Households of four to six want to cook pulses, stews and steamed vegetables in a fraction of the usual time, on the hob they already own. They need a family pressure cooker that one person can fill, shut, lift and wash. Recipes call for three cooking pressures, and the cook must be able to choose between them. Anyone at the hob must see whether there is pressure inside. Escaping steam must not meet the hand, and one blocked outlet must not make the cooker dangerous. It is used daily, at up to 121 °C, and washed by hand.

It will be made at 100,000 a year and type-tested to EN 12778 before sale. Processes and suppliers are open.

| Need | Target or limit |
|---|---|
| Food and water, filled to two thirds | at least 3.5 L |
| Cooking pressures above atmosphere | 35, 70 and 105 kPa, each within 10% |
| Hob | gas or radiant, 180 mm plate, up to 2 kW |
| Steaming basket, already in the range | 195 mm across, drops straight in |
| Cupboard space, cooker shut | 480 × 280 mm, 330 mm high |
| Mass, empty | 2.8 kg at most |
| Shutting, once the lid is on | one hand, moving 120 mm at most at mid-grip |
| Lid can be opened only below | 4 kPa |
| Lid not fully shut, on 2 kW | holds 4 kPa at most |
| Main outlet blocked | pressure relieved by 200 kPa |
| Main handle, lifted at mid-grip | 100 N |
| Lid under pressure, pushed towards open at mid-grip | stays shut at 100 N |
| Grips after an hour's cooking | 60 °C at most |
| Works cost | €16 at most |

# The design

## What the pressure asks for

Two-thirds filling turns 3.5 L of food into at least 5.25 L to the brim. The basket needs a bore over 195 mm and the plate wants a base near 180 mm.

I take a 212 mm pan, 182.5 mm high, in 3.75 mm sheet. Its bore is 204.5 mm and it holds 5.85 L. At 103 kPa, steam acting out to the gasket's inner heel (116 mm radius) lifts the lid with 0.103 × π × 116² = 4.35 kN. That load sets the closure.

A wider, lower pan would also hold the food. With a lid at the 280 mm limit, the lift grows to 5.8 kN and the floor stress by more than a third. The narrow pan wins.

## Aluminium or stainless

| Pan | Mass | Outcome |
|---|---|---|
| Stainless 1.2 mm, with a 5 mm aluminium base | about 1.8 kg | puts the cooker near 2.9 kg and adds a bonding step |
| Aluminium 3.75 mm | about 1.6 kg | keeps to 2.8 kg; one sheet spreads the heat |

The hob is gas or radiant, so aluminium is allowed. The 2.8 kg limit settles it.

The rim sets the sheet. In 3.25 mm it would first yield near 165 kPa, which is also the plug's highest estimated release, and a proof at twice the cooking pressure would leave a set. In 3.75 mm it holds to 165 × (3.75/3.25)² = 220 kPa, for about 0.2 kg more.

The floor is a clamped plate: 0.75 × 0.103 × (102.25/3.75)² = 57 MPa, against 145 MPa yield. It bulges about 0.5 mm, so I dish it inward by 1.1 mm to keep it standing on its outer ring.

A flat lid in 2.5 mm sheet would see 134 MPa even if rigidly clamped. I crown it to a 440 mm radius on a straight wall. The wall also gives the lock an upright face to work through.

## Shutting 4.35 kN with one hand

| Closure | Outcome |
|---|---|
| Yoke and screw | several turns of a knob, not one movement |
| Oval lid from inside | must be tilted in, down towards basket and food |
| Outside lid with lugs | drops on and turns |

The turn is 180° divided by the number of lugs. At mid-grip, 205 mm from the axis, four lugs need 161 mm of hand travel and five need 129 mm. Six need 30°, or 107 mm.

Each lug carries 725 N, with 3.7 mm of overlap. Even with the load at its tip, the lid's lug sees 725 × 6 / (54 × 2.5²/6) = 77 MPa. A proof at 206 kPa doubles that to 154 MPa, past the 145 MPa yield. Unless a fuller sum with the ramps clears it, the lid needs 2.75 mm sheet: 154 × (2.5/2.75)² = 127 MPa.

The gasket has two lips opening inward, so steam presses them harder on flange and shoulder. It is 10.5 mm high free and 8.5 mm fitted, a squeeze of 19%.

## Three pressures without a calibrated spring

On a 4 mm seat, 35 kPa is only 0.44 N. A spring force tolerance of 10% would use up the whole allowance, so each valve would need setting. Turned masses need none. The core with its pin, ring and cap weighs 44 g, and so does each of two loose sleeves: 0.044 × 9.81 / 12.57 mm² = 34 kPa a step. The cook drops one sleeve, both or neither over the lifting ring, onto a ledge round the cap. The pin unscrews, so that core and cap can be washed.

A snap ring stops the weight after about 2.7 mm of lift. The cap turns the steam downward. It stays on at every setting: left off for the lower two, it would let steam out sideways or upward. Seven 2.5 mm inlets feed the tube; any three still exceed its bore.

If the vent blocks, a silicone plug blows out of its 9 mm mouth. I estimate 125 to 165 kPa, still to be tested. The same plug carries the indicator pin, which rises 2 mm. From low down straight across the lid the weight would hide a single pin, so a second plug and pin stand across the vent.

## A lock that knows whether the lid is home

A steam-driven pin going straight into the pan handle would lock the lid. It could also shoot and seal with the lid part shut. I put a sprung tongue across the pin's tip. Only a post on the pan handle, met at the end of the turn, swings it aside and hooks it 5.5 mm deep behind the post. The pin then shoots 4.5 mm, 3.7 mm of it beside the tongue, and its washer seals.

A blocked pin leaves 12 mm² open round its neck, and its collar turns that steam sideways. The return spring presses with 0.37 N on a 14 mm piston, so it lets go at 0.37/154 mm² = 2.4 kPa.

Pushing the lid handle with 100 N puts 150 N on the hook: 150 × 8.5 / (4 × 6.5²/6) = 45 MPa.

## Handles clear of the flame

The long handles lie one over the other, so the cooker stays about 430 mm long. Phenolic stands the heat, but I keep the pan's two handles off its wall on cast brackets. A square key takes twist and one M5 screw draws each handle on. At 100 N, 90 mm out, the screw pulls 9,000/12 = 750 N, or 53 MPa. Each rivet carries about 550 N, or 28 MPa.

## Pieces and processes at 100,000 a year

| Pieces | Material | Process | What it asks |
|---|---|---|---|
| Pan | aluminium 3003-H14 | three draws without anneal, trim, pierce, polish | one thickness, 14 mm heel |
| Lid | aluminium 3003-H14 | draw, restrike, pierce, press lugs in | straight skirt first, ramps at lug ends |
| Brackets | aluminium A380 | die-cast, drill, tap | 2° draft, cored screw hole |
| Three handles | phenolic | compression mould with side core | draft, hollow undersides |
| Gasket, safety plug | silicone | compression mould | shapes that strip off the core |
| Flat seals | silicone | cut from sheet | flat rings |
| Lock pin | aluminium 5052-H32 | cold-head, turn, anodise | round steps |
| Lock tongue | aluminium 5052-H32 | blank, tumble, anodise | 2 mm corners |
| Vent tube, core, sleeve, cap, indicator | stainless 303 | turn from bar | masses held by turned sizes |
| Valve pin, lifting ring | stainless 304 | turn; mill or broach the square | a tail that can be riveted |
| Vent nut, plug seat and nut | aluminium 6061-T6 | turn from bar | plain shanks for the seals |
| Two springs | stainless 304 | coil | – |

Bought: rivets, M5 and M4 screws, washers, M4 nuts, the 4 mm dowel and the snap ring.

## Order of assembly

1. Rivet the brackets to the pan and screw on its handles.
2. Load the lid handle with nuts, tongue spring, tongue, pivot, lock spring and lock pin.
3. Clamp vent tube and both plug seats in the lid; fit plugs and indicators.
4. Offer the lid handle up so that the pin enters its hole. Screw it on through the skirt, outside the pressure seal.
5. Snap the lock's washer on from inside and spring in the gasket.
6. Build the weight, shut the lid and push the weight on.

## Check against the brief

| Target | Verdict |
|---|---|
| 3.5 L at two thirds | met: 3.9 L |
| 35, 70, 105 kPa | met by calculation: 34, 69, 103 kPa, 2% low; the other 8% must cover mass, seat edge and flow, to be tested |
| 180 mm plate, 2 kW | met by calculation: stands on a ring 170 to 184 mm across; 2 kW makes 0.9 g/s of steam, the bore passes over 3 g/s at 103 kPa, over 1.4 g/s at 34 kPa |
| 195 mm basket | met: 198 mm between rivet heads, the tightest place |
| Cupboard | met: about 430 × 245 × 289 mm |
| 2.8 kg | met as drawn: 2.7 kg; to be weighed again with the second bleed, hoods and any thicker lid, which have about 0.09 kg left |
| 120 mm to shut, one hand | travel met: 107 mm; effort to be tested |
| Opens only below 4 kPa | met by calculation with the lid home: 2.4 kPa, friction to be tested; **missed** with the lid part shut on 2 kW, as nothing locks it there |
| Part-shut lid, 4 kPa on 2 kW | **missed**: about 9 kPa estimated; 4 kPa is reached at about 1.3 kW. A second bleed of 12 mm², open until the lid is home, must join the 12 mm² round the pin: 9 × (12/24)² = 2.3 kPa, which cures the miss above too. Its valve has to be worked out and tried on 2 kW |
| Relief by 200 kPa | to be tested with the hood on, which must let the plug clear its mouth |
| 100 N lift | screw and rivets hold: 53 and 28 MPa, yield at least 190 MPa; bracket, phenolic and pan wall to be tested |
| 100 N towards open | hook holds: 45 MPa, yield 190 MPa; handle mouldings to be tested |
| 60 °C grips | to be tested |
| Daily use at 121 °C | not shown: lid, rim and rubber to be cycled under pressure |
| Visible pressure | met: 2 mm rise; where the weight hides one pin, the other stands in front of it |
| Steam away from the hand | met at the vent at every setting, as the cap stays on; the lock's sideways bleed to be tried with a hand on the grip; **missed** if a safety plug blows, as nothing covers it. Each plug needs a hood that catches it and turns its steam down, yet shows the pin; its shape has to be worked out and tried |
| EN 12778 | to be tested, and at risk from the part-shut lid, the rim and the lid's lugs |
| €16 | not costed, which must be done before release; single-sheet aluminium, turned weights and common fasteners serve it, while the thicker sheet, second bleed, second plug and hoods add to it |

Besides the lid's lugs, one weak spot has still to be proved: the rim's 220 kPa is only 7% above a proof at 2 × 103 = 206 kPa, and rests on an estimate, so the pan must pass that proof without a set.

Weak spots still open:
- The lock needs an estimated 0.8 kW of steam to shoot. On less, the cooker only bleeds. The buyer must say whether weaker hobs count; if so, the pin's neck must thicken and the second bleed grow.
- The valve pin's thread is stainless in stainless. It is meant to be finger-tight, and could gall if forced; if trials show it, the pin needs another alloy.

I haven't yet drawn the second bleed or the plug hoods into the model that follows. Both hold up its release.

design.py (build123d, millimetres) builds the pieces and their assembly, and ends with product, the parts list, where each made piece names the folder of its shop programs. Its other words: bodies: what moves as one, the first standing still; joins: how the copies of a body hold; joints: a tree, each at 0 in the pose drawn; after: joints that move first; holds_by: the pair that keeps a setting, or hand, or load; flexible: thin and springy; stops: copies that meet at the end of a range; followers: pushed along until they touch; springs: their two ends; order: each copy with the way it comes from, and how far; show: about six seconds of the product at work; comes_out: pulls right out; yearly: how many are made in a year; spec: the ratings, loads, sizes and flows of such a product; turn: leaves its place by turning. Part 1 of 2:

FILE: design.py
"""Six litre high-dome pressure cooker with a three-piece dead-weight valve."""
import math
from functools import cache

from build123d import *


# Pan: z from the hob
PAN_R, PAN_H, PAN_HEEL = 106, 182.5, 14
PAN_T, RIM_BEND = 3.75, 3.25
PAN_CAMBER, CAMBER_R = 1.1, 3300  # the floor is dished inward by more than pressure bulges it
FLANGE_R, PAN_LUG_R, PAN_LUG_ARC = 114, 119, 24
LUGS = 6
TWIST, LID_LIFT = 180 / LUGS, 100

# Lid: z from the top of its shoulder
SHOULDER_Z = 193.5
DOME_R, CROWN_H, CROWN_R, KNUCKLE, DOME_FOOT = 106.5, 53, 440, 11, 4
SKIRT_R, SKIRT_H, SKIRT_BEND = 122.5, 21, 5
LID_LUG_ARC, LUG_RAMP, LUG_FOLDS = 26, 4, [(0, 90), (0.3, 72), (0.7, 18), (1, 0)]
LID_T, LUG_BEND = 2.5, 1
LUG_TOP = PAN_H - PAN_T - SHOULDER_Z
FOLD_Z = LUG_TOP + LUG_BEND
MARK_R, MARK_SIDE, MARK_LINE, MARK_DEPTH = 114, 7, 0.5, 0.2
GASKET_LIP_R, GASKET_HEEL, GASKET_LIP, GASKET_SQUEEZE = 110.5, 4, 2, 1

# Brackets and pan handles: x from the bracket's face, z from the screw; profiles are (x, z), plans (x, half width)
BRACKET_X, BRACKET_Z = 114.5, 153
BRACKET_TOP, BRACKET_BOTTOM, BRACKET_H, BRACKET_CORNER = 44, 33, 24, 4
BRACKET_STEP, BRACKET_STEP_Z = 1, 7
BRACKET_WALL, BRACKET_FLOOR, BRACKET_FILLET = 2, 2.7, 0.8
KEY_W, KEY_H, KEY_L, KEY_PLAY = 11, 11, 10, 0.15
RIVET_D, RIVET_GRIP, RIVET_HEAD, RIVET_HEAD_H, RIVET_HOLE, RIVET_ANGLE, RIVET_Z = 5, 6.5, 8.8, 3, 5.1, 6.5, 3  # solid round-head rivets, 12 long before they are set
SCREW_D, SCREW_L, SCREW_HEAD, SCREW_HEAD_H, WASHER_D, WASHER_BORE, WASHER_T = 5, 25, 9.5, 3.7, 10, 5.3, 1  # ISO 7045 and 7089
SCREW_HOLE, SCREW_SEAT, SCREW_TAP, CHANNEL_W = 5.5, 22.5, 13.5, 12
GRIP_WALL, DRAFT = 5, 2
PAN_GRIP_TOP = [(-15, 11.5), (35, 16.5), (40, 25), (46, 30.5), (58, 36), (83, 40), (112, 39.5), (170, 33)]
PAN_GRIP_UNDER = [(-15, -14.5), (42.5, -7), (49, 2), (59, 9.5), (85, 18.5), (110, 20), (135, 17.5), (170, 9.5)]
PAN_GRIP_SIDES = {-15: [(-2, 16.5), (40, 14), (80, 13), (120, 13), (168, 13.5)], 43: [(-2, 30), (40, 24.5), (80, 17.5), (120, 15.5), (168, 15)]}
PAN_GRIP_KNEE, PAN_GRIP_EDGE, PAN_TIP_X, PAN_TIP_LEAN = 6, 2, 164.5, 17.5
BOSS_X, BOSS_Z, BOSS_R = 41, 4.5, 11
POST_END, POST_TOP, RIB_X, RIB_Y = 39, 20, 27.5, 13
POST_X, POST_W = 17, 8  # under the lid handle
RUNWAY_Z, RUNWAY_END, RUNWAY_PLAY = 10.5, -13, 2.5  # room for the lock tongue's prongs
PAN_GRIP_HOLLOW = [(49, 12.5), (85, 11), (148, 10)]
HELPER_R, HELPER_CENTRE, HELPER_FLAT, HELPER_H = 45, -2.5, 24, 30
HELPER_DISH = [(31, 11), (37, 10), (42.5, 6.5)]
THUMB_X, THUMB_Z, THUMB_R = 22, 10.3, 40
HELPER_SOCKET, HELPER_SPINE, HELPER_RIM = 7.5, 20, 8

# Lid handle: x from the skirt, z from the shoulder; rows are x, half width, top, height and fullness of the rounding
LID_GRIP_ROWS = [(-13, 24.5, 21.5, 15, 4.2), (15, 23, 24.5, 18, 3.4), (40, 20.5, 24, 18, 2.8), (65, 18, 22.5, 16, 2.5),
                 (90, 16, 20, 15, 2.4), (118, 14.5, 16.5, 14, 2.4), (147, 13.5, 13, 14, 2.4)]
LID_GRIP_UNDER = [(-25, -19.5), (22.5, -18.5), (27.5, -11), (38, -1.5), (62, 5), (95, 4.5), (120, 0.5), (155, -6.5)]
NOSE_X, NOSE_H, NOSE_LEAN, LID_TIP_X, LID_TIP_LEAN, LID_GRIP_KNEE, LID_GRIP_EDGE = -9.5, 16.5, 60, 141, 22, 5, 1.8
LID_GRIP_HOLLOW = [(23, 17.5), (65, 13.5), (129, 9.5)]
NOSE_CORE_D, NOSE_CORE_Y, NOSE_CORE_Z, NOSE_CORE_END = 10, 13, 9, 8
LID_SCREW_D, LID_SCREW_L, LID_SCREW_HEAD, LID_SCREW_HEAD_H = 4, 12, 7.5, 2.2  # DIN 965
LID_SCREW_Y, LID_SCREW_Z, LID_SCREW_HOLE, LID_SCREW_SINK = 8.5, -9, 4.5, 7.8
LID_SCREW_PROUD = LID_SCREW_HEAD_H - (LID_SCREW_SINK - LID_SCREW_D) / 2
NUT_X, NUT_AF, NUT_T, NUT_PLAY = 4.5, 7, 3.2, 0.3  # slots for ISO 4032 M4 nuts

# Pressure lock, in the lid handle's coordinates. The tongue covers the pin, which then bleeds steam, until the pan handle's post
# swings it aside and its hook closes behind the post. Steam shoots the pin in beside the tongue, and the lid cannot turn.
LOCK_X, LOCK_Z, LOCK_STROKE, LOCK_PLAY, LOCK_GAP = DOME_R - SKIRT_R, 12, 4.5, 0.3, 0.8
LOCK_D, LOCK_NECK, LOCK_NECK_L, LOCK_GROOVE, LOCK_COLLAR, LOCK_RIM, LOCK_ROD = 14, 13.75, 3.8, 12, 16, 1.2, 5  # the neck leaves 12 mm2 open
LOCK_SEAL_D, LOCK_SEAL_T, LOCK_SEAL_SQUEEZED = 18, 1.5, 1.35
SPRING_OD, SPRING_WIRE, SPRING_COILS, SPRING_L, SPRING_FREE, TUNNEL_D = 6.3, 0.4, 20, 20, 22.3, 6.8
TONGUE_X, TONGUE_T, TONGUE_CORNER, TONGUE_SWING, TONGUE_REACH, TONGUE_R = 12, 4, 2, 40, 18.6, 24
PRONG_L, PRONG_W, THROAT_Z, HOOK_PLAY, PIN_PLAY = 18, 4.5, -9.5, 2, 2
TONGUE_ARM, TONGUE_BLADE = [(17.5, 2), (16.5, 8.3), (8, 5.2)], [(-12, 21), (-TONGUE_REACH, 14.5), (-TONGUE_REACH, 8)]
PIVOT_Z, PIVOT_D, PIVOT_L, PIVOT_PLAY = -8, 4, 20, 0.2  # ISO 2338
RETURN_Y, RETURN_Z, RETURN_OD, RETURN_WIRE, RETURN_COILS, RETURN_L, RETURN_FREE = 15.3, -0.8, 6.4, 0.5, 18, 16, 32
LOCK_SEAT = -LID_T - LOCK_STROKE - LOCK_SEAL_SQUEEZED
LOCK_TIP = TONGUE_X - LOCK_GAP - LOCK_X
HOOK_Y, PRONG_Y, BLADE_Y = -POST_W / 2 - HOOK_PLAY, POST_W / 2 + 0.1, -LOCK_ROD / 2 - PIN_PLAY
TONGUE_OUTLINE = [(HOOK_Y + 0.5 - PRONG_W, -PRONG_L), (HOOK_Y, -PRONG_L), (HOOK_Y, THROAT_Z), (PRONG_Y, THROAT_Z), (PRONG_Y, -PRONG_L),
                  (PRONG_Y + PRONG_W, -PRONG_L), *TONGUE_ARM, (BLADE_Y, TONGUE_R / 2), (BLADE_Y, TONGUE_R - 1), *TONGUE_BLADE]

# Washers under the crown: each grips the plain shank of its stud, so that no steam follows the thread
SEAL_T, SEAL_SQUEEZED, SEAL_RIM, SEAL_GRIP = 2, 1.6, 3, 0.6
SHANK_L = LID_T + SEAL_SQUEEZED

# Vent: z from the crown
COLLAR_AF, COLLAR_H = 13, 3
VENT_THREAD, VENT_STUD, VENT_NECK, VENT_NECK_H, VENT_HEAD, VENT_H, SEAT_D = 10, 17, 8, 9, 9.4, 17.5, 4  # M10 x 1
VENT_RAMP = 2  # both flanks of the head slope under 20 degrees, so that the snap ring cannot wedge
FINE, RELIEF_W, RELIEF_DEPTH, HOLE_PLAY, EDGE = 1, 2, 0.8, 0.2, 0.5
CAP_NUT_AF, CAP_NUT_H, CAP_NUT_TAP, CAP_NUT_BORE, INLET_D, INLET_Z = 16, 23, 14.5, 18.5, 2.5, 16.5

# Weight: z from the foot of its core; the core with its pin, ring and cap weighs 44 g, or 5 psi on the seat, and so does each loose sleeve
WEIGHT_Z, LIFT = 5.5, 2.5
KNURL_D, KNURL_H, KNURL_TEETH, KNURL_DEPTH = 18, 6, 60, 0.3
CAP_D, CAP_BORE, CAP_Z, CAP_TOP, CAP_ROUND, LEDGE_D, LEDGE_H = 24.5, 22, 6, 24, 1, 29, 1.5
RING_D, RING_BORE, RING_W, RING_EDGE = 13, 10, 6.5, 0.3
CORE_D, CORE_H, CORE_BORE, CORE_DEPTH, OUTLET_D, OUTLET_Z = 13, 22, 9.7, 14.5, 3, 12.5
SLEEVE_D, SLEEVE_H = 39, 7.9
SNAP_D, SNAP_WIRE, SNAP_GAP, SNAP_Z, GROOVE_D, GROOVE_W = 10, 0.8, 2, 2.5, 11.6, 1  # a DIN 7993 A10 ring with room to spread
PIN_THREAD, PIN_RELIEF, PIN_COLLAR, CONE_D, CONE_TIP, STAKE_AF, STAKE_HEAD, STAKE_H = 6, 1.5, 7.5, 4.8, 1, 3.2, 5, 1
RING_Z = CAP_TOP + 0.1

# Safety plug and indicator: z from the crown's surface
PLUG_R, PLUG_ANGLE = 34, 150
SEAT_FLANGE, SEAT_FLANGE_T, SEAT_ROUND, PLUG_D, PLUG_TOP_D, PLUG_H = 17.5, 1, 0.6, 11.5, 8, 2
BUTTON_D, BUTTON_H, BUTTON_ROUND, PIP_D, PIP_H, PIP_ROUND = 6.5, 1.8, 1.5, 2.5, 0.9, 0.6
SEAT_THREAD, SEAT_STUD, SEAT_BORE, SEAT_SOCKET = 14, 13, 8.2, 8.1  # M14 x 1, held by an 8 mm hexagon key
SEAT_MOUTH, SEAT_LIP, LIP_ROUND, CHAMBER_D, CHAMBER_H = 9, 1, 0.3, 11, 2.5
PLUG_BORE, PLUG_SQUEEZE, PLUG_WAIST, PLUG_BEAD, PLUG_BEAD_H, PLUG_TIP = 4, 0.2, 7.8, 10, 1.5, 7.2
STEM_D, FOOT_D, FOOT_H, RISE = 3.2, 6, 2.5, 2
SEAT_NUT_AF, SEAT_NUT_T = 19, 8
FOOT_Z = PLUG_SQUEEZE - PLUG_H - SEAT_LIP - PLUG_BEAD_H - RISE

FAR = 60
UP = (Align.CENTER, Align.CENTER, Align.MIN)
DOWN = (Align.CENTER, Align.CENTER, Align.MAX)
CROWN_CENTRE = Pos(0, 0, CROWN_H - CROWN_R)
PLUG_PLACES = [CROWN_CENTRE * Rot(0, 0, a) * Rot(0, math.degrees(math.asin(PLUG_R / CROWN_R)), 0) * Pos(0, 0, CROWN_R)
               for a in (PLUG_ANGLE, PLUG_ANGLE + 180)]  # across the vent, so that the weight never hides both pins
RIVET_PLACES = [Rot(0, 0, s * RIVET_ANGLE) * Pos(PAN_R + BRACKET_FLOOR, 0, RIVET_Z) * Rot(0, 90, 0) for s in (-1, 1)]
LID_SCREW_PLACES = [Pos(math.sqrt((SKIRT_R - LID_T) ** 2 - LID_SCREW_Y ** 2), s * LID_SCREW_Y, LID_SCREW_Z) * Rot(0, -90, 0) for s in (-1, 1)]


def tan(degrees):
    return math.tan(math.radians(degrees))


def turned(outline):
    """A solid of revolution about z from (r, z) corners; a third number rounds its corner."""
    with BuildPart() as body:
        with BuildSketch(Plane.XZ) as section:
            Polygon(*[p[:2] for p in outline], align=None)
            for r, z, radius in (p for p in outline if len(p) == 3):
                fillet(section.vertices().sort_by_distance((r, z, 0))[0], radius)
        revolve(axis=Axis.Z)
    return body.part


def pan_form(inset):
    """All that lies inside and above the pan's sheet, inset from its outer face."""
    r, rim, reach = PAN_R - inset, PAN_H - PAN_T + inset, PAN_LUG_R + 10
    with BuildPart() as form:
        add(turned([(0, inset), (r, inset, PAN_HEEL - inset), (r, rim, RIM_BEND + inset), (reach, rim), (reach, PAN_H + 10), (0, PAN_H + 10)]))
        with Locations((0, 0, PAN_CAMBER - CAMBER_R)):
            Sphere(CAMBER_R + inset, mode=Mode.SUBTRACT)
    return form.part


def make_pan():
    with BuildPart() as pan:
        add(pan_form(0))
        add(pan_form(PAN_T), mode=Mode.SUBTRACT)
        with BuildSketch() as rim:
            Circle(PAN_LUG_R)
            with PolarLocations(0, LUGS):
                Polygon((0, 0), *[Vector(2 * PAN_R, 0).rotate(Axis.Z, a) for a in (PAN_LUG_ARC / 2, 2 * TWIST - PAN_LUG_ARC / 2)], align=None, mode=Mode.SUBTRACT)
            Circle(FLANGE_R)
            fillet(rim.vertices(), 2)
        extrude(amount=PAN_H, mode=Mode.INTERSECT)
        with Locations(*[Rot(0, 0, a) * Pos(0, 0, BRACKET_Z) * place for a in (0, 180) for place in RIVET_PLACES]):
            Cylinder(RIVET_HOLE / 2, 3 * RIVET_GRIP, mode=Mode.SUBTRACT)
    return pan.part


def lid_form(inset, depth=SKIRT_H):
    """All that lies under the lid's sheet, inset from its outer face."""
    r, skirt, crown = DOME_R - inset, SKIRT_R - inset, CROWN_R - inset
    eaves = (r, CROWN_H - CROWN_R + math.sqrt(crown ** 2 - r ** 2))
    with BuildPart() as form:
        with BuildSketch(Plane.XZ) as section:
            with BuildLine():
                Polyline((0, CROWN_H - inset), (0, -depth), (skirt, -depth), (skirt, -inset), (r, -inset), eaves)
                RadiusArc(eaves, (0, CROWN_H - inset), -crown)
            make_face()
            for corner, radius in ((eaves, KNUCKLE - inset), ((r, -inset), DOME_FOOT + inset), ((skirt, -inset), SKIRT_BEND - inset)):
                fillet(section.vertices().sort_by_distance(corner)[0], radius)
        revolve(axis=Axis.Z)
    return form.part


def lid_mark():
    """The triangle that stands over the pan handle when the lid is set on."""
    with BuildPart() as mark:
        with BuildSketch():
            with PolarLocations(MARK_R, 1, -TWIST):
                RegularPolygon(MARK_SIDE / math.sqrt(3), 3)
                RegularPolygon(MARK_SIDE / math.sqrt(3) - 2 * MARK_LINE, 3, mode=Mode.SUBTRACT)
        extrude(amount=MARK_DEPTH, both=True)
    return mark.part


def lid_shell():
    """The lid as drawn and pierced, its skirt still straight."""
    with BuildPart() as shell:
        add(lid_form(0))
        add(lid_form(LID_T), mode=Mode.SUBTRACT)
        add(lid_mark(), mode=Mode.SUBTRACT)
        for place, d in ((Pos(0, 0, CROWN_H), VENT_THREAD + HOLE_PLAY), *[(plug, SEAT_THREAD + HOLE_PLAY) for plug in PLUG_PLACES],
                         (Pos(DOME_R, 0, LOCK_Z) * Rot(0, 90, 0), LOCK_D + LOCK_PLAY)):
            with Locations(place):
                Cylinder(d / 2, 3 * LID_T, mode=Mode.SUBTRACT)
        with Locations(*LID_SCREW_PLACES):
            CounterSinkHole(LID_SCREW_HOLE / 2, LID_SCREW_SINK / 2, 2 * LID_T, 90)
    return shell.part


def skirt_section(angle, fold):
    """The foot of the skirt at an angle round the lid, folded inward by so many degrees."""
    bend = math.pi / 2 * (LUG_BEND + LID_T / 2)
    leg = Vector(0, bend - SKIRT_H - FOLD_Z).rotate(Axis.Z, -fold)
    edges, tops, tips = [], [], []
    for side in (-LID_T / 2, LID_T / 2):
        top = Vector(SKIRT_R - LID_T / 2 + side, FOLD_Z)
        knee = JernArc(top, (0, -1), bend / math.radians(fold) + side, -fold) if fold else Line(top, top - (0, bend))
        edges += [knee.edge(), Line(knee @ 1, knee @ 1 + leg).edge()]
        tops.append(top)
        tips.append(knee @ 1 + leg)
    return Rot(0, 0, angle) * Rot(90, 0, 0) * Face(Wire([*edges, Line(*tops).edge(), Line(*tips).edge()]))


def make_lid():
    half = LID_LUG_ARC / 2
    folded, straight = skirt_section(-half, 90), skirt_section(-half - LUG_RAMP, 0)
    ramp = [skirt_section(half + LUG_RAMP * share, fold) for share, fold in LUG_FOLDS]
    with BuildPart() as window:
        revolve(straight, Axis.Z, LID_LUG_ARC + 2 * LUG_RAMP)
    with BuildPart() as lug:
        loft(ramp)
        mirror(about=Plane.XZ)
        revolve(folded, Axis.Z, LID_LUG_ARC)
    with BuildPart() as lid:
        add(lid_shell())
        with PolarLocations(0, LUGS):
            add(window.part, mode=Mode.SUBTRACT)
    return lid.part.fuse(*[place * lug.part for place in PolarLocations(0, LUGS)], tol=0.005)


def make_gasket():
    """Drawn free, z from its middle: the two lips open inward and are pressed together by flange and shoulder."""
    gap, back = (SHOULDER_Z - LID_T - PAN_H) / 2, SKIRT_R - LID_T
    tip, root = gap + GASKET_SQUEEZE, back - GASKET_HEEL
    lip = [(back, gap - 0.5, SKIRT_BEND - LID_T), (root - 1, gap - 0.5), (GASKET_LIP_R + 1, tip), (GASKET_LIP_R, tip, 0.4),
           (GASKET_LIP_R, tip - GASKET_LIP, 0.8), (root, 1, 0.8)]
    return turned(lip + [(r, -z, *rest) for r, z, *rest in reversed(lip)])


def bracket_outline(grow=0):
    """The bracket's face, in the yz plane."""
    with BuildSketch(Plane.YZ) as outline:
        Polygon((-BRACKET_BOTTOM / 2, -BRACKET_H / 2), (BRACKET_BOTTOM / 2, -BRACKET_H / 2), (BRACKET_TOP / 2, BRACKET_H / 2), (-BRACKET_TOP / 2, BRACKET_H / 2), align=None)
        fillet(outline.vertices(), BRACKET_CORNER)
        if grow:
            offset(amount=grow)
    return outline.sketch


def behind_step(play=0):
    """All that lies behind the bracket's face, which steps back for a lip on the handle."""
    z = BRACKET_STEP_Z + play
    with BuildPart() as room:
        with BuildSketch(Plane.XZ):
            Polygon((-FAR, -FAR), (0, -FAR), (0, z), (-BRACKET_STEP, z), (-BRACKET_STEP, FAR), (-FAR, FAR), align=None)
        extrude(amount=FAR, both=True)
    return room.part


def key(play=0):
    """The square key that a handle slides over, tapering along x."""
    with BuildPart() as block:
        with BuildSketch(Plane.YZ.offset(KEY_L + 4 * play)):
            RectangleRounded(KEY_W + 2 * play, KEY_H + 2 * play, 2)
        extrude(amount=KEY_L + BRACKET_X - PAN_R + 1, dir=(-1, 0, 0), taper=-DRAFT)
    return block.part


def bracket_casting():
    with BuildPart() as casting:
        extrude(bracket_outline(), -BRACKET_X + PAN_R - 4, taper=-DRAFT)
        with BuildPart(mode=Mode.SUBTRACT):
            extrude(bracket_outline(-BRACKET_WALL), -BRACKET_X + PAN_R - 4, taper=2 * DRAFT)
            with Locations((-BRACKET_X, 0, 0)):
                Cylinder(PAN_R + BRACKET_FLOOR, 2 * BRACKET_H, rotation=(0, 0, 180), mode=Mode.SUBTRACT)
        add(behind_step(), mode=Mode.INTERSECT)
        add(key())
        floor = casting.faces().filter_by(lambda f: f.geom_type == GeomType.CYLINDER and abs((f.radius or 0) - PAN_R - BRACKET_FLOOR) < 0.01)
        fillet(floor.edges(), BRACKET_FILLET)
        with Locations((-BRACKET_X, 0, 0)):
            Cylinder(PAN_R, 2 * BRACKET_H, rotation=(0, 0, 180), mode=Mode.SUBTRACT)
    return casting.part


def make_bracket():
    with BuildPart() as bracket:
        add(bracket_casting())
        with Locations(Plane.YZ.offset(KEY_L)):
            CounterBoreHole((SCREW_D - 0.8) / 2, SCREW_D / 2, SCREW_TAP)
        with Locations(*[Pos(-BRACKET_X, 0, 0) * place for place in RIVET_PLACES]):
            Cylinder(RIVET_HOLE / 2, 2 * RIVET_GRIP, mode=Mode.SUBTRACT)
    return bracket.part


def pocket(plan, z, height, corner=2, taper=DRAFT):
    """A drafted pocket or post, from a plan at z; a negative height points down."""
    with BuildPart() as block:
        with BuildSketch(Plane.XY.offset(z)) as outline:
            Polygon(*plan, align=None)
            fillet(outline.vertices(), corner)
        extrude(amount=abs(height), dir=(0, 0, math.copysign(1, height)), taper=taper)
    return block.part


def both_sides(half):
    return [(x, -y) for x, y in half] + half[::-1]


def oblong(x0, x1, y0, y1):
    return [(x0, y0), (x1, y0), (x1, y1), (x0, y1)]


def screw_channel(length):
    """Open below, for the screw's head and the driver; its end is the screw's seat."""
    return pocket(oblong(SCREW_SEAT - 0.15, length, -CHANNEL_W / 2 - 0.2, CHANNEL_W / 2 + 0.2), -HELPER_H / 2 - 1, HELPER_H / 2 + 1 + CHANNEL_W / 2, 0.8, 0.6)


def key_socket():
    with BuildPart() as socket:
        add(key(KEY_PLAY))
        with Locations(Plane.YZ):
            Cylinder(SCREW_HOLE / 2, SCREW_SEAT + 1, align=UP)
    return socket.part

def below(points, knee):
    """All that lies under a handle's side profile: a straight root, a rounded knee, then one curve to the tip."""
    with BuildPart() as room:
        with BuildSketch(Plane.XZ.offset(-FAR)) as profile:
            with BuildLine():
                Line(*points[:2])
                Spline(*points[1:])
                Polyline(points[0], (points[0][0], -FAR), (points[-1][0], -FAR), points[-1])
            make_face()
            fillet(profile.vertices().sort_by_distance(points[1])[0], knee)
        extrude(amount=2 * FAR)
    return room.part


def post():
    """The post that works the lock's tongue, and the rib beside it."""
    side = POST_W / 2
    plan = [(POST_X, -side), (POST_END, -side), (POST_END, RIB_Y), (RIB_X, RIB_Y), (RIB_X, side), (POST_X, side)]
    return pocket(plan, POST_TOP, RUNWAY_Z - 1 - POST_TOP, 0.8, -1)

@cache
def pan_handle_body():
    with BuildPart() as grip:
        for z, side in PAN_GRIP_SIDES.items():
            with BuildSketch(Plane.XY.offset(z)):
                with BuildLine():
                    far = Spline(*side)
                    near = Spline(*[(x, -y) for x, y in side])
                    Line(far @ 0, near @ 0)
                    Line(far @ 1, near @ 1)
                make_face()
        loft()
        add(below(PAN_GRIP_TOP, PAN_GRIP_KNEE), mode=Mode.INTERSECT)
        add(below(PAN_GRIP_UNDER, PAN_GRIP_KNEE), mode=Mode.SUBTRACT)
        add(behind_step(2 * KEY_PLAY), mode=Mode.SUBTRACT)
        split(bisect_by=Plane((PAN_TIP_X, 0, 0), z_dir=(-1, 0, -tan(PAN_TIP_LEAN))))
        fillet([e for e in grip.edges() if e.center().X > PAN_GRIP_UNDER[2][0] or e.center().X > 1 and abs(e.center().Y) > 1], PAN_GRIP_EDGE)
        with Locations((BOSS_X, 0, BOSS_Z)):
            Sphere(BOSS_R, rotation=(0, 0, 180))
        add(post())
    return grip.part


def pan_handle_hollow():
    with BuildPart() as hollow:
        add(pocket(both_sides(PAN_GRIP_HOLLOW), -BRACKET_H / 2, 2 * BRACKET_H, 4))
        add(Pos(GRIP_WALL / 2, 0, -GRIP_WALL) * below(PAN_GRIP_TOP, PAN_GRIP_KNEE), mode=Mode.INTERSECT)
        add(screw_channel(PAN_GRIP_HOLLOW[0][0] + 10))
    return hollow.part


def runway():
    """A groove from the far side, in which the tongue's prongs pass on both sides of the post."""
    x = SKIRT_R + TONGUE_X - BRACKET_X
    return pocket(oblong(x - RUNWAY_PLAY, x + TONGUE_T + RUNWAY_PLAY, RUNWAY_END, BRACKET_TOP), RUNWAY_Z, 8, 1, -DRAFT) - post()


def make_pan_handle():
    with BuildPart() as handle:
        add(pan_handle_body())
        for cut in (pan_handle_hollow(), key_socket(), runway()):
            add(cut, mode=Mode.SUBTRACT)
    return handle.part


def helper_body():
    """A round ear with a raised rim, dished for the thumb; the lock's tongue passes over the dish untouched."""
    with BuildPart() as ear:
        with BuildSketch(Plane.XZ):
            with BuildLine():
                top, foot = (HELPER_FLAT, HELPER_H / 2), (HELPER_FLAT, -HELPER_H / 2)
                Polyline(top, (0, top[1]), (0, foot[1]), foot)
                Spline(top, *HELPER_DISH, (HELPER_R, 0), tangents=[Vector(1, -0.6).normalized(), Vector(0.1, -1).normalized()])
                Bezier(foot, (HELPER_R - 13, foot[1]), (HELPER_R - 1, -7), (HELPER_R, 0))
            make_face()
        revolve(axis=Axis.Z)
        with Locations((HELPER_CENTRE - THUMB_X, 0, THUMB_Z + THUMB_R)):
            Cylinder(THUMB_R, 2 * HELPER_R, rotation=(90, 0, 0), mode=Mode.SUBTRACT)
    return Pos(HELPER_CENTRE, 0, 0) * Rot(0, 0, 180) * ear.part


def helper_hollow():
    """A finger pocket on each side of the screw's channel."""
    with BuildPart() as hollow:
        with BuildSketch(Plane.XY.offset(-HELPER_H / 2 - 1)) as plan:
            with Locations((HELPER_CENTRE, 0)):
                Circle(HELPER_R - HELPER_RIM)
            Rectangle(2 * GRIP_WALL, 4 * HELPER_R, mode=Mode.SUBTRACT)
            Rectangle(2 * HELPER_R, 4 * HELPER_R, align=(Align.MAX, Align.CENTER), mode=Mode.SUBTRACT)
            Rectangle(4 * HELPER_R, HELPER_SPINE, mode=Mode.SUBTRACT)
            fillet(plan.vertices(), 4)
        extrude(amount=HELPER_H, taper=DRAFT)
        add(Pos(0, 0, -GRIP_WALL) * helper_body(), mode=Mode.INTERSECT)
        add(screw_channel(HELPER_R + 5))
    return hollow.part


def helper_root():
    """Room for the pan's wall, the bracket and its key."""
    with BuildPart() as room:
        with Locations((-HELPER_SOCKET, 0, 0)):
            Box(2 * HELPER_R, 4 * HELPER_R, 4 * HELPER_H, align=(Align.MAX, Align.CENTER, Align.CENTER))
        extrude(bracket_outline(0.5), -HELPER_SOCKET - 1, taper=-DRAFT)
        add(behind_step(2 * KEY_PLAY), mode=Mode.INTERSECT)
        add(key_socket())
    return room.part


def make_helper_handle():
    with BuildPart() as handle:
        add(helper_body())
        add([helper_hollow(), helper_root()], mode=Mode.SUBTRACT)
    return handle.part


@cache
def lid_handle_form():
    """The lid handle's back and sides, before its underside and ends are cut."""
    low = LID_GRIP_UNDER[0][1] - 2
    with BuildPart() as form:
        for x, half, top, height, n in LID_GRIP_ROWS:
            arc = [Vector(math.cos(a) ** (2 / n), math.sin(a) ** (2 / n)) for a in (math.radians(k / 2) for k in range(181))]
            outline = [(half, low)] + [(half * p.X, top - height * (1 - p.Y)) for p in arc]
            side = Wire.make_polygon([(y * (1 - (z - top + height) * tan(DRAFT) / half), z) for y, z in outline], close=False).positions([k / 9 for k in range(10)])
            with BuildSketch(Plane.YZ.offset(x)):
                with BuildLine():
                    back = Edge.make_spline(side + [Vector(-p.X, p.Y) for p in side[-2::-1]], parameters=list(range(19)))
                    add(back)
                    Line(back @ 0, back @ 1)
                make_face()
        loft()
    return form.part


@cache
def lid_handle_body():
    with BuildPart() as grip:
        add(lid_handle_form())
        split(bisect_by=Plane((LID_TIP_X, 0, 0), z_dir=(-1, 0, -tan(LID_TIP_LEAN))))
        add(below(LID_GRIP_UNDER, LID_GRIP_KNEE), mode=Mode.SUBTRACT)
        underside = [f for f in grip.faces() if f.normal_at().Z < -0.3]
        sides = [e for f in underside for e in f.edges() if abs(e.center().Y) > 1]
        fillet(sides + list(grip.faces().sort_by(Axis.X)[-1].edges()), LID_GRIP_EDGE)
    return grip.part


def tongue_slot(low):
    """The tongue's slot, whose near wall stops its swing both ways, and the well of its spring."""
    side, x, well = TONGUE_REACH + 0.25, TONGUE_X + TONGUE_T / 2, RETURN_OD / 2 + 0.6
    with BuildPart() as slot:
        add(pocket(oblong(TONGUE_X - 0.6, TONGUE_X + TONGUE_T + 0.6, -side, side), low, 40, 0.5, 0.55))
        with Locations((x, 0, PIVOT_Z)):
            Cylinder(TONGUE_R + 1, 2 * TONGUE_T, rotation=(0, 90, 0), mode=Mode.INTERSECT)
        with BuildSketch(Plane.XY.offset(low)), Locations((x, RETURN_Y)):
            Circle(well)
        extrude(amount=RETURN_Z + RETURN_L - low, taper=0.55)
    return slot.part


def lid_handle_hollow():
    low = LID_GRIP_UNDER[0][1] - 1
    with BuildPart() as hollow:
        add(pocket(both_sides(LID_GRIP_HOLLOW), low, 42, 4))
        add(Pos(0, 0, -GRIP_WALL) * lid_handle_form(), mode=Mode.INTERSECT)
        add(tongue_slot(low))
        for y in (-LID_SCREW_Y, LID_SCREW_Y):
            slot = oblong(NUT_X - 0.1, NUT_X + NUT_T + NUT_PLAY, y - NUT_AF / 2 - NUT_PLAY, y + NUT_AF / 2 + NUT_PLAY)
            add(pocket(slot, low, LID_SCREW_Z + NUT_AF * 0.6 - low, 0.3, 0.55))
    return hollow.part


def lid_handle_root():
    """The seat on the lid's rim, room for the screws, the lock pin and the pivot, and two cored holes in the nose."""
    with BuildPart() as room:
        add(Pos(-SKIRT_R, 0, 0) * Rot(0, 0, 180) * turned([(0, -FAR), (SKIRT_R, -FAR), (SKIRT_R, 0, SKIRT_BEND), (SKIRT_R - SKIRT_BEND - 1, 0), (DOME_R, 0.5), (0, 0.5)]))
        with BuildSketch(Plane.XZ):
            Polygon((-FAR, -1), (NOSE_X, -1), (NOSE_X, NOSE_H), (NOSE_X + NOSE_H * tan(NOSE_LEAN), 2 * NOSE_H), (-FAR, 2 * NOSE_H), align=None)
        extrude(amount=FAR, both=True)
        start = Plane.YZ.offset(NOSE_X - 1)
        for y, z, d, end in [(0, LOCK_Z, TUNNEL_D, LOCK_X + LOCK_RIM + SPRING_L), (0, LOCK_Z, LOCK_ROD + LOCK_PLAY, TONGUE_X + TONGUE_T + 2),
                             (0, PIVOT_Z, PIVOT_D + PIVOT_PLAY, PIVOT_L + 0.5),
                             *[(s * LID_SCREW_Y, LID_SCREW_Z, LID_SCREW_HOLE, NUT_X + NUT_T + 2) for s in (-1, 1)]]:
            with BuildSketch(start), Locations((y, z)):
                Circle(d / 2)
            extrude(amount=end - start.origin.X)
        with BuildSketch(start), Locations((-NOSE_CORE_Y, NOSE_CORE_Z), (NOSE_CORE_Y, NOSE_CORE_Z)):
            Circle(NOSE_CORE_D / 2)
        extrude(amount=NOSE_CORE_END - start.origin.X, taper=DRAFT)
    return room.part


def make_lid_handle():
    with BuildPart() as handle:
        add(lid_handle_body())
        add([lid_handle_hollow(), lid_handle_root()], mode=Mode.SUBTRACT)
    return handle.part


def make_lock_pin():
    """z from the dome's wall, outward. Its collar turns the steam aside, and lies open to a fingertip if the pin should stick."""
    r, neck, groove, rod, head = LOCK_D / 2, LOCK_NECK / 2, LOCK_GROOVE / 2, LOCK_ROD / 2, LOCK_SEAT - LOCK_RIM
    return turned([(0, head), (r - EDGE, head), (r, head + EDGE), (r, LOCK_SEAT), (groove, LOCK_SEAT), (groove, LOCK_SEAT + LOCK_SEAL_T), (r, LOCK_SEAT + LOCK_SEAL_T),
                   (neck, -LOCK_NECK_L), (neck, 0), (LOCK_COLLAR / 2, 0), (LOCK_COLLAR / 2, LOCK_RIM), (rod, LOCK_RIM), (rod, LOCK_TIP - 0.3), (rod - 0.3, LOCK_TIP), (0, LOCK_TIP)])


def make_lock_tongue():
    """About its pivot, with the lid shut: hook and driving prong below, the spring's arm at the right, the blade above."""
    with BuildPart() as tongue:
        with BuildSketch() as outline:
            Polygon(*TONGUE_OUTLINE, align=None)
            fillet(outline.vertices(), TONGUE_CORNER)
            Circle((PIVOT_D + PIVOT_PLAY) / 2, mode=Mode.SUBTRACT)
        extrude(amount=TONGUE_T)
    return tongue.part


def make_tongue_pivot():
    """ISO 2338; the lid's skirt keeps it in its hole."""
    with BuildPart() as dowel:
        Cylinder(PIVOT_D / 2, PIVOT_L, align=UP)
        chamfer(dowel.edges().filter_by(GeomType.CIRCLE), PIVOT_D / 10)
    return dowel.part


def tube(outer, bore, length):
    with BuildPart() as ring:
        Cylinder(outer / 2, length, align=UP)
        Hole(bore / 2)
    return ring.part


def make_lock_spring():
    """The room that its coils fill; it presses with 0.13 N at rest and 0.37 N shot, and so frees the lid under 2.5 kPa."""
    return tube(SPRING_OD, SPRING_OD - 2 * SPRING_WIRE, SPRING_L)


def make_tongue_spring():
    """The room that its coils fill; it pushes with 1 N with the lid off and 2.4 N with the lid shut."""
    return tube(RETURN_OD, RETURN_OD - 2 * RETURN_WIRE, RETURN_L)


def make_lock_seal():
    """Drawn free; its rim stands out beyond the pin's head, and steam lays it against the curved wall."""
    return tube(LOCK_SEAL_D, LOCK_GROOVE - SEAL_GRIP, LOCK_SEAL_T)


def seal(shank):
    """A flat silicone washer, drawn free."""
    return tube(shank - SEAL_GRIP + 2 * SEAL_RIM, shank - SEAL_GRIP, SEAL_T)


def make_vent_seal():
    return seal(VENT_THREAD)


def make_plug_seal():
    return seal(SEAT_THREAD)


def stud(thread, length):
    """Outline of a stud under a shoulder at z = 0, from its tip: fine thread, relief, plain shank."""
    r, root, start = thread / 2, thread / 2 - RELIEF_DEPTH, -SHANK_L - RELIEF_W
    return [(root, -length), (r, RELIEF_DEPTH - length), (r, start), (root, start), (root, -SHANK_L), (r, -SHANK_L), (r, 0)]


def make_vent_tube():
    neck, head = VENT_NECK / 2, VENT_HEAD / 2
    outline = [(COLLAR_AF * 0.6, 0), (COLLAR_AF * 0.6, COLLAR_H - 1), (COLLAR_AF / 2, COLLAR_H), (neck, COLLAR_H), (neck, VENT_NECK_H),
               (head, VENT_NECK_H + VENT_RAMP), (head, VENT_H - VENT_RAMP), (neck, VENT_H)]
    with BuildPart() as vent:
        add(turned([(0, -VENT_STUD), *stud(VENT_THREAD, VENT_STUD), *outline, (0, VENT_H)]))
        with BuildSketch():
            RegularPolygon(COLLAR_AF / 2, 6, major_radius=False)
        extrude(amount=VENT_H, both=True, mode=Mode.INTERSECT)
        Hole(SEAT_D / 2)
    return vent.part


def make_vent_nut():
    """z from its open face, into the nut; seven inlets, so that food cannot block the vent."""
    r, corner, bore = CAP_NUT_AF / 2, CAP_NUT_AF * 0.6, (VENT_THREAD - FINE) / 2
    with BuildPart() as nut:
        add(turned([(VENT_THREAD / 2, 0), (r, 0), (corner, 1), (corner, CAP_NUT_H - 1), (r, CAP_NUT_H), (0, CAP_NUT_H), (0, CAP_NUT_BORE + bore / tan(59)),
                    (bore, CAP_NUT_BORE), (bore, CAP_NUT_TAP), (VENT_THREAD / 2, CAP_NUT_TAP)]))
        with BuildSketch():
            RegularPolygon(r, 6, major_radius=False)
        extrude(amount=CAP_NUT_H, mode=Mode.INTERSECT)
        Hole(INLET_D / 2)
        with Locations(*[Pos(0, 0, INLET_Z) * Rot(0, 0, a) * Rot(90, 0, 0) for a in (0, 60, 120)]):
            Hole(INLET_D / 2)
    return nut.part


def make_weight_core():
    knurl, body, bore = KNURL_D / 2, CORE_D / 2, CORE_BORE / 2
    groove = [(bore, SNAP_Z + GROOVE_W / 2), (GROOVE_D / 2, SNAP_Z + GROOVE_W / 2), (GROOVE_D / 2, SNAP_Z - GROOVE_W / 2), (bore, SNAP_Z - GROOVE_W / 2)]
    with BuildPart() as core:
        add(turned([(bore, EDGE), (bore + EDGE, 0), (knurl - EDGE, 0), (knurl, EDGE), (knurl, KNURL_H), (body, KNURL_H), (body, CORE_H - EDGE), (body - EDGE, CORE_H),
                    (PIN_THREAD / 2, CORE_H), (PIN_THREAD / 2, CORE_DEPTH), (bore, CORE_DEPTH), *groove]))
        with Locations(*[Pos(0, 0, OUTLET_Z) * Rot(0, 0, a) * Rot(90, 0, 0) for a in (0, 90)]):
            Hole(OUTLET_D / 2)
        with BuildSketch(), PolarLocations(knurl, KNURL_TEETH):
            Rectangle(KNURL_DEPTH * math.sqrt(2), KNURL_DEPTH * math.sqrt(2), rotation=45)
        extrude(amount=KNURL_H, mode=Mode.SUBTRACT)
    return core.part


def make_weight_sleeve():
    """Loose; it drops over the lifting ring and rests on the cap's ledge, or on the other sleeve."""
    r, bore = SLEEVE_D / 2, CAP_D / 2 + HOLE_PLAY
    return turned([(bore, EDGE), (bore + EDGE, 0), (r - EDGE, 0), (r, EDGE), (r, SLEEVE_H - EDGE), (r - EDGE, SLEEVE_H), (bore + EDGE, SLEEVE_H),
                   (bore, SLEEVE_H - EDGE)])


def make_weight_cap():
    """z from its rim; it stays on the core at every setting, turns the steam downward and carries the loose sleeves."""
    top, ceiling, hole = CAP_TOP - CAP_Z, CORE_H - CAP_Z, (PIN_COLLAR + HOLE_PLAY) / 2
    return turned([(CAP_BORE / 2, 0), (LEDGE_D / 2, 0, EDGE), (LEDGE_D / 2, LEDGE_H), (CAP_D / 2, LEDGE_H), (CAP_D / 2, top, CAP_ROUND), (hole, top),
                   (hole, ceiling), (CAP_BORE / 2, ceiling, EDGE)])


def make_lifting_ring():
    """Its axis is z; the pin's square hole looks along -y."""
    with BuildPart() as ring:
        add(tube(RING_D, RING_BORE, RING_W))
        chamfer(ring.edges().filter_by(GeomType.CIRCLE), RING_EDGE)
        with Locations(Plane.XZ * Pos(0, RING_W / 2, 0)):
            Box(STAKE_AF + 0.1, STAKE_AF + 0.1, RING_D, align=UP, mode=Mode.SUBTRACT)
    return ring.part


def pin_blank(tail):
    """The valve pin before riveting, in the weight's coordinates; its cone of 90 degrees sits in the vent's bore, and the ring turns it by its square tail."""
    seat, cone, thread, collar = VENT_H - WEIGHT_Z - SEAT_D / 2, CONE_D / 2, PIN_THREAD / 2, PIN_COLLAR / 2
    relief = CORE_H - PIN_RELIEF
    with BuildPart() as pin:
        add(turned([(0, seat + CONE_TIP / 2), (CONE_TIP / 2, seat + CONE_TIP / 2), (cone, seat + cone), (cone, CORE_DEPTH - thread + cone), (thread, CORE_DEPTH),
                    (thread, relief), (thread - RELIEF_DEPTH, relief), (thread - RELIEF_DEPTH, CORE_H), (collar, CORE_H), (collar, RING_Z), (0, RING_Z)]))
        with Locations((0, 0, RING_Z)):
            Box(STAKE_AF, STAKE_AF, tail, align=UP)
    return pin.part


def make_valve_pin():
    wall = (RING_D - RING_BORE) / 2
    with BuildPart() as pin:
        with Locations((0, 0, RING_Z + wall)):
            Cylinder(STAKE_HEAD / 2, STAKE_H, align=UP)
        fillet(pin.edges().sort_by(Axis.Z)[-1], STAKE_H / 3)
        with Locations((0, 0, RING_Z + RING_D / 2)):
            Cylinder(RING_BORE / 2, RING_W, rotation=(90, 0, 0), mode=Mode.INTERSECT)
        add(pin_blank(wall + STAKE_H / 2))
    return pin.part


def make_snap_ring():
    """DIN 7993 A10, wound into its groove end first."""
    gap = math.degrees(2 * math.asin(SNAP_GAP / SNAP_D))
    with BuildPart() as ring:
        Torus(SNAP_D / 2, SNAP_WIRE / 2, major_angle=360 - gap, rotation=(0, 0, gap / 2))
    return ring.part


def make_plug_seat():
    lip = SEAT_FLANGE_T - SEAT_LIP
    floor = lip - CHAMBER_H
    with BuildPart() as seat:
        add(turned(stud(SEAT_THREAD, SEAT_STUD) + [(SEAT_FLANGE / 2, 0), (SEAT_FLANGE / 2, SEAT_FLANGE_T, SEAT_ROUND), (SEAT_MOUTH / 2, SEAT_FLANGE_T),
                   (SEAT_MOUTH / 2, lip, LIP_ROUND), (CHAMBER_D / 2, lip), (CHAMBER_D / 2, floor), (SEAT_BORE / 2, floor), (SEAT_BORE / 2, -SEAT_STUD)]))
        with BuildSketch(Plane.XY.offset(floor)):
            RegularPolygon(SEAT_SOCKET / 2, 6, major_radius=False)
        extrude(amount=-SEAT_STUD, mode=Mode.SUBTRACT)
    return seat.part


def make_plug_nut():
    """Its thread has no countersink, and is tightened against the seat's plain shank."""
    bore, r, corner = SEAT_THREAD / 2, SEAT_NUT_AF / 2, SEAT_NUT_AF * 0.6
    with BuildPart() as nut:
        add(turned([(0, 0), (r, 0), (corner, 1), (corner, SEAT_NUT_T - 1), (r, SEAT_NUT_T), (0, SEAT_NUT_T)]))
        with BuildSketch():
            RegularPolygon(r, 6, major_radius=False)
        extrude(amount=SEAT_NUT_T, mode=Mode.INTERSECT)
        Hole(bore)
    return nut.part

def make_safety_plug():
    """Drawn free, z from the seat's top, in silicone of 50 Shore A. If the vent blocks, its bead folds into the waist and lets go at 125 to 165 kPa."""
    neck, bead, foot = SEAT_MOUTH / 2 + PLUG_SQUEEZE, PLUG_BEAD / 2, -SEAT_LIP - PLUG_BEAD_H
    return turned([(PLUG_BORE / 2, PLUG_H), (PLUG_TOP_D / 2, PLUG_H, 1), (PLUG_D / 2, EDGE), (PLUG_D / 2, 0), (neck, 0), (PLUG_WAIST / 2, -SEAT_LIP), (bead, -SEAT_LIP),
                   (bead, -SEAT_LIP - EDGE), (PLUG_TIP / 2, foot), (PLUG_BORE / 2, foot)])

def make_indicator_pin():
    """z from under its button; steam lifts it until its foot seals under the plug."""
    return turned([(0, BUTTON_H + PIP_H), (PIP_D / 2, BUTTON_H + PIP_H, PIP_ROUND), (PIP_D / 2, BUTTON_H), (BUTTON_D / 2, BUTTON_H, BUTTON_ROUND), (BUTTON_D / 2, 0),
                   (STEM_D / 2, 0), (STEM_D / 2, FOOT_Z), (FOOT_D / 2, FOOT_Z), (FOOT_D / 2, FOOT_Z - EDGE), (STEM_D / 2, FOOT_Z - FOOT_H), (0, FOOT_Z - FOOT_H)])


def make_rivet():
    head = RIVET_HEAD / 2
    with BuildPart() as rivet:
        with BuildSketch(Plane.XZ):
            with BuildLine():
                Polyline((head, 0), (RIVET_D / 2, 0), (RIVET_D / 2, -RIVET_GRIP), (head, -RIVET_GRIP))
                TangentArc((0, RIVET_HEAD_H), (head, 0), tangent=(1, 0))
                TangentArc((0, -RIVET_GRIP - RIVET_HEAD_H), (head, -RIVET_GRIP), tangent=(1, 0))
                Line((0, RIVET_HEAD_H), (0, -RIVET_GRIP - RIVET_HEAD_H))
            make_face()
        revolve(axis=Axis.Z)
    return rivet.part


def screw(outline, top):
    with BuildPart() as body:
        add(turned(outline))
        with Locations((0, 0, top)):
            for turn in (0, 90):
                Box(4.4, 1, 4, rotation=(0, 0, turn), mode=Mode.SUBTRACT)
    return body.part


def make_handle_screw():
    """ISO 7045 M5, with a locking patch."""
    return screw([(0, -SCREW_L), (SCREW_D / 2, -SCREW_L), (SCREW_D / 2, 0), (SCREW_HEAD / 2, 0), (SCREW_HEAD / 2, SCREW_HEAD_H, 2), (0, SCREW_HEAD_H)], SCREW_HEAD_H)


def make_lid_screw():
    """DIN 965 M4, with a locking patch; z from the sheet's face."""
    r, head, top, neck = LID_SCREW_D / 2, LID_SCREW_HEAD / 2, LID_SCREW_PROUD, LID_SCREW_PROUD - LID_SCREW_HEAD_H
    return screw([(0, top - LID_SCREW_L), (r, top - LID_SCREW_L), (r, neck), (head, neck + head - r), (head, top), (0, top)], top)


def make_lid_nut():
    with BuildPart() as nut:
        with BuildSketch():
            RegularPolygon(NUT_AF / 2, 6, major_radius=False)
            Circle(LID_SCREW_D / 2, mode=Mode.SUBTRACT)
        extrude(amount=NUT_T)
    return nut.part


def make_washer():
    return tube(WASHER_D, WASHER_BORE, WASHER_T)


if __name__ == "__main__":
    along_x, flip = Rot(0, 90, 0), Rot(180, 0, 0)
    sides = [Rot(0, 0, a) * Pos(BRACKET_X, 0, BRACKET_Z) for a in (0, 180)]
    on_lid = Pos(0, 0, SHOULDER_Z)
    on_grip, on_crown, on_plugs = on_lid * Pos(SKIRT_R, 0, 0), on_lid * Pos(0, 0, CROWN_H), [on_lid * place for place in PLUG_PLACES]
    on_weight, on_lock = on_crown * Pos(0, 0, WEIGHT_Z), on_grip * Pos(LOCK_X, 0, LOCK_Z) * along_x
    under = Pos(0, 0, -LID_T - SEAL_SQUEEZED)
    bracket, rivet, handle_screw, washer = make_bracket(), make_rivet(), make_handle_screw(), make_washer()
    lid_screw, lid_nut = make_lid_screw(), make_lid_nut()
    weight_sleeve, plug_seat, plug_seal, plug_nut = make_weight_sleeve(), make_plug_seat(), make_plug_seal(), make_plug_nut()
    safety_plug, indicator_pin = make_safety_plug(), make_indicator_pin()
    assembly = Compound(children=[
        Location() * make_pan(),  # Pan-1
        *[side * bracket for side in sides],  # Bracket
        *[side * Pos(-BRACKET_X, 0, 0) * place * rivet for side in sides for place in RIVET_PLACES],  # Rivet
        sides[0] * make_pan_handle(),  # Pan handle-1
        sides[1] * make_helper_handle(),  # Helper handle-1
        *[side * Pos(SCREW_SEAT, 0, 0) * along_x * washer for side in sides],  # Washer
        *[side * Pos(SCREW_SEAT + WASHER_T, 0, 0) * along_x * handle_screw for side in sides],  # Handle screw
        on_lid * make_lid(),  # Lid-1
        Pos(0, 0, (PAN_H + SHOULDER_Z - LID_T) / 2) * make_gasket(),  # Gasket-1
        on_grip * make_lid_handle(),  # Lid handle-1
        *[on_lid * place * lid_screw for place in LID_SCREW_PLACES],  # Lid screw
        *[on_grip * Pos(NUT_X, y, LID_SCREW_Z) * along_x * lid_nut for y in (-LID_SCREW_Y, LID_SCREW_Y)],  # Lid nut
        on_lock * make_lock_pin(),  # Lock pin-1
        on_lock * Pos(0, 0, LOCK_SEAT) * make_lock_seal(),  # Lock seal-1
        on_lock * Pos(0, 0, LOCK_RIM) * make_lock_spring(),  # Lock spring-1
        on_grip * Pos(TONGUE_X, 0, PIVOT_Z) * Plane.YZ.location * make_lock_tongue(),  # Lock tongue-1
        on_grip * Pos(0, 0, PIVOT_Z) * along_x * make_tongue_pivot(),  # Tongue pivot-1
        on_grip * Pos(TONGUE_X + TONGUE_T / 2, RETURN_Y, RETURN_Z) * make_tongue_spring(),  # Tongue spring-1
        on_crown * make_vent_tube(),  # Vent tube-1
        on_crown * under * make_vent_seal(),  # Vent seal-1
        on_crown * under * flip * make_vent_nut(),  # Vent nut-1
        on_weight * make_weight_core(),  # Weight core-1
        on_weight * Pos(0, 0, SNAP_Z - (GROOVE_W - SNAP_WIRE) / 2) * make_snap_ring(),  # Snap ring-1
        *[on_weight * Pos(0, 0, CAP_Z + LEDGE_H + z) * weight_sleeve for z in (0, SLEEVE_H)],  # Weight sleeve
        on_weight * Pos(0, 0, CAP_Z) * make_weight_cap(),  # Weight cap-1
        on_weight * make_valve_pin(),  # Valve pin-1
        on_weight * Pos(0, RING_W / 2, RING_Z + RING_D / 2) * Rot(90, 0, 0) * make_lifting_ring(),  # Lifting ring-1
        *[place * plug_seat for place in on_plugs],  # Plug seat
        *[place * under * plug_seal for place in on_plugs],  # Plug seal
        *[place * under * flip * plug_nut for place in on_plugs],  # Plug nut
        *[place * Pos(0, 0, SEAT_FLANGE_T) * safety_plug for place in on_plugs],  # Safety plug
        *[place * Pos(0, 0, SEAT_FLANGE_T + PLUG_H) * indicator_pin for place in on_plugs],  # Indicator pin
    ])


def made(name, material, finish, **more):
    return {name: {"folder": name.lower().replace(" ", "_"), "material": material, "finish": finish, **more}}


def thread(male, d, pitch, start, end):
    return [{"male": male, "d": d, "pitch": pitch, "from": [0, 0, start], "to": [0, 0, end]}]


X, Z = [1, 0, 0], [0, 0, 1]
BACK, BELOW = [-1, 0, 0], [0, 0, -1]
CROWN_Z = SHOULDER_Z + CROWN_H
PLUG_AT = [list(place.position + (0, 0, SHOULDER_Z)) for place in PLUG_PLACES]
PLUG_UP = [list(place.z_axis.direction) for place in PLUG_PLACES]
PLUG_DOWN = [[-v for v in up] for up in PLUG_UP]
INDICATORS = ["indicator", "indicator2"]
SPRING_AT = [[DOME_R + LOCK_RIM + x, 0, SHOULDER_Z + LOCK_Z] for x in (0, SPRING_L)]
RETURN_AT = [[SKIRT_R + TONGUE_X + TONGUE_T / 2, RETURN_Y, SHOULDER_Z + RETURN_Z + z] for z in (0, RETURN_L)]
STEEL, BRIGHT = "stainless steel 304", "polished aluminium"

product = {
    "name": "6 L high-dome pressure cooker",
    "yearly": 100000,
    "pieces": {
        **made("Pan", "aluminium 3003-H14", BRIGHT),
        **made("Lid", "aluminium 3003-H14", BRIGHT),
        **made("Gasket", "silicone", "black rubber"),
        **made("Bracket", "aluminium A380", BRIGHT),
        **made("Pan handle", "bakelite", "black plastic"),
        **made("Helper handle", "bakelite", "black plastic"),
        **made("Lid handle", "bakelite", "black plastic"),
        **made("Lock pin", "aluminium 5052-H32", "black anodised"),
        **made("Lock tongue", "aluminium 5052-H32", "black anodised"),
        **made("Tongue spring", STEEL, "stainless steel"),
        **made("Lock spring", STEEL, "blackened steel"),
        **made("Lock seal", "silicone", "red rubber"),
        **made("Vent tube", "stainless steel 303", "stainless steel", threads=thread(True, VENT_THREAD, FINE, -SHANK_L - RELIEF_W, -VENT_STUD)),
        **made("Vent nut", "aluminium 6061-T6", "aluminium", threads=thread(False, VENT_THREAD, FINE, 0, CAP_NUT_TAP)),
        **made("Vent seal", "silicone", "red rubber"),
        **made("Weight core", "stainless steel 303", "stainless steel", threads=thread(False, PIN_THREAD, 1, CORE_DEPTH, CORE_H)),
        **made("Weight sleeve", "stainless steel 303", "stainless steel"),
        **made("Weight cap", "stainless steel 303", "stainless steel"),
        **made("Valve pin", STEEL, "stainless steel", set=True, threads=thread(True, PIN_THREAD, 1, CORE_DEPTH, CORE_H - PIN_RELIEF)),
        **made("Lifting ring", STEEL, "stainless steel"),
        **made("Plug seat", "aluminium 6061-T6", "aluminium", threads=thread(True, SEAT_THREAD, FINE, -SHANK_L - RELIEF_W, -SEAT_STUD)),
        **made("Plug nut", "aluminium 6061-T6", "aluminium", threads=thread(False, SEAT_THREAD, FINE, 0, SEAT_NUT_T)),
        **made("Plug seal", "silicone", "red rubber"),
        **made("Safety plug", "silicone", "black rubber"),
        **made("Indicator pin", "stainless steel 303", "stainless steel"),
        "Rivet": {"bought": f"RIVET {RIVET_D}x{RIVET_GRIP}", "material": "aluminium 5052-H32", "finish": "aluminium"},
        "Handle screw": {"bought": f"ISO7045 M{SCREW_D}x{SCREW_L}", "material": STEEL, "finish": "stainless steel"},  # with a locking patch
        "Washer": {"bought": f"ISO7089 M{SCREW_D}", "material": STEEL, "finish": "stainless steel"},
        "Lid screw": {"bought": f"countersunk screw DIN 965 M{LID_SCREW_D} x {LID_SCREW_L}, A2, with locking patch", "material": STEEL, "finish": "stainless steel",
                      "threads": thread(True, LID_SCREW_D, 0.7, LID_SCREW_PROUD - LID_SCREW_HEAD_H, LID_SCREW_PROUD - LID_SCREW_L)},
        "Lid nut": {"bought": f"ISO4032 M{LID_SCREW_D}", "material": STEEL, "finish": "stainless steel"},
        "Tongue pivot": {"bought": f"ISO2338 {PIVOT_D}x{PIVOT_L}", "material": STEEL, "finish": "stainless steel"},
        "Snap ring": {"bought": "round wire snap ring DIN 7993 A10, on a shaft 10, wire 0.8", "material": "stainless spring steel 301",
                      "finish": "stainless steel", "grams": 0.12, "flexible": True},
    },
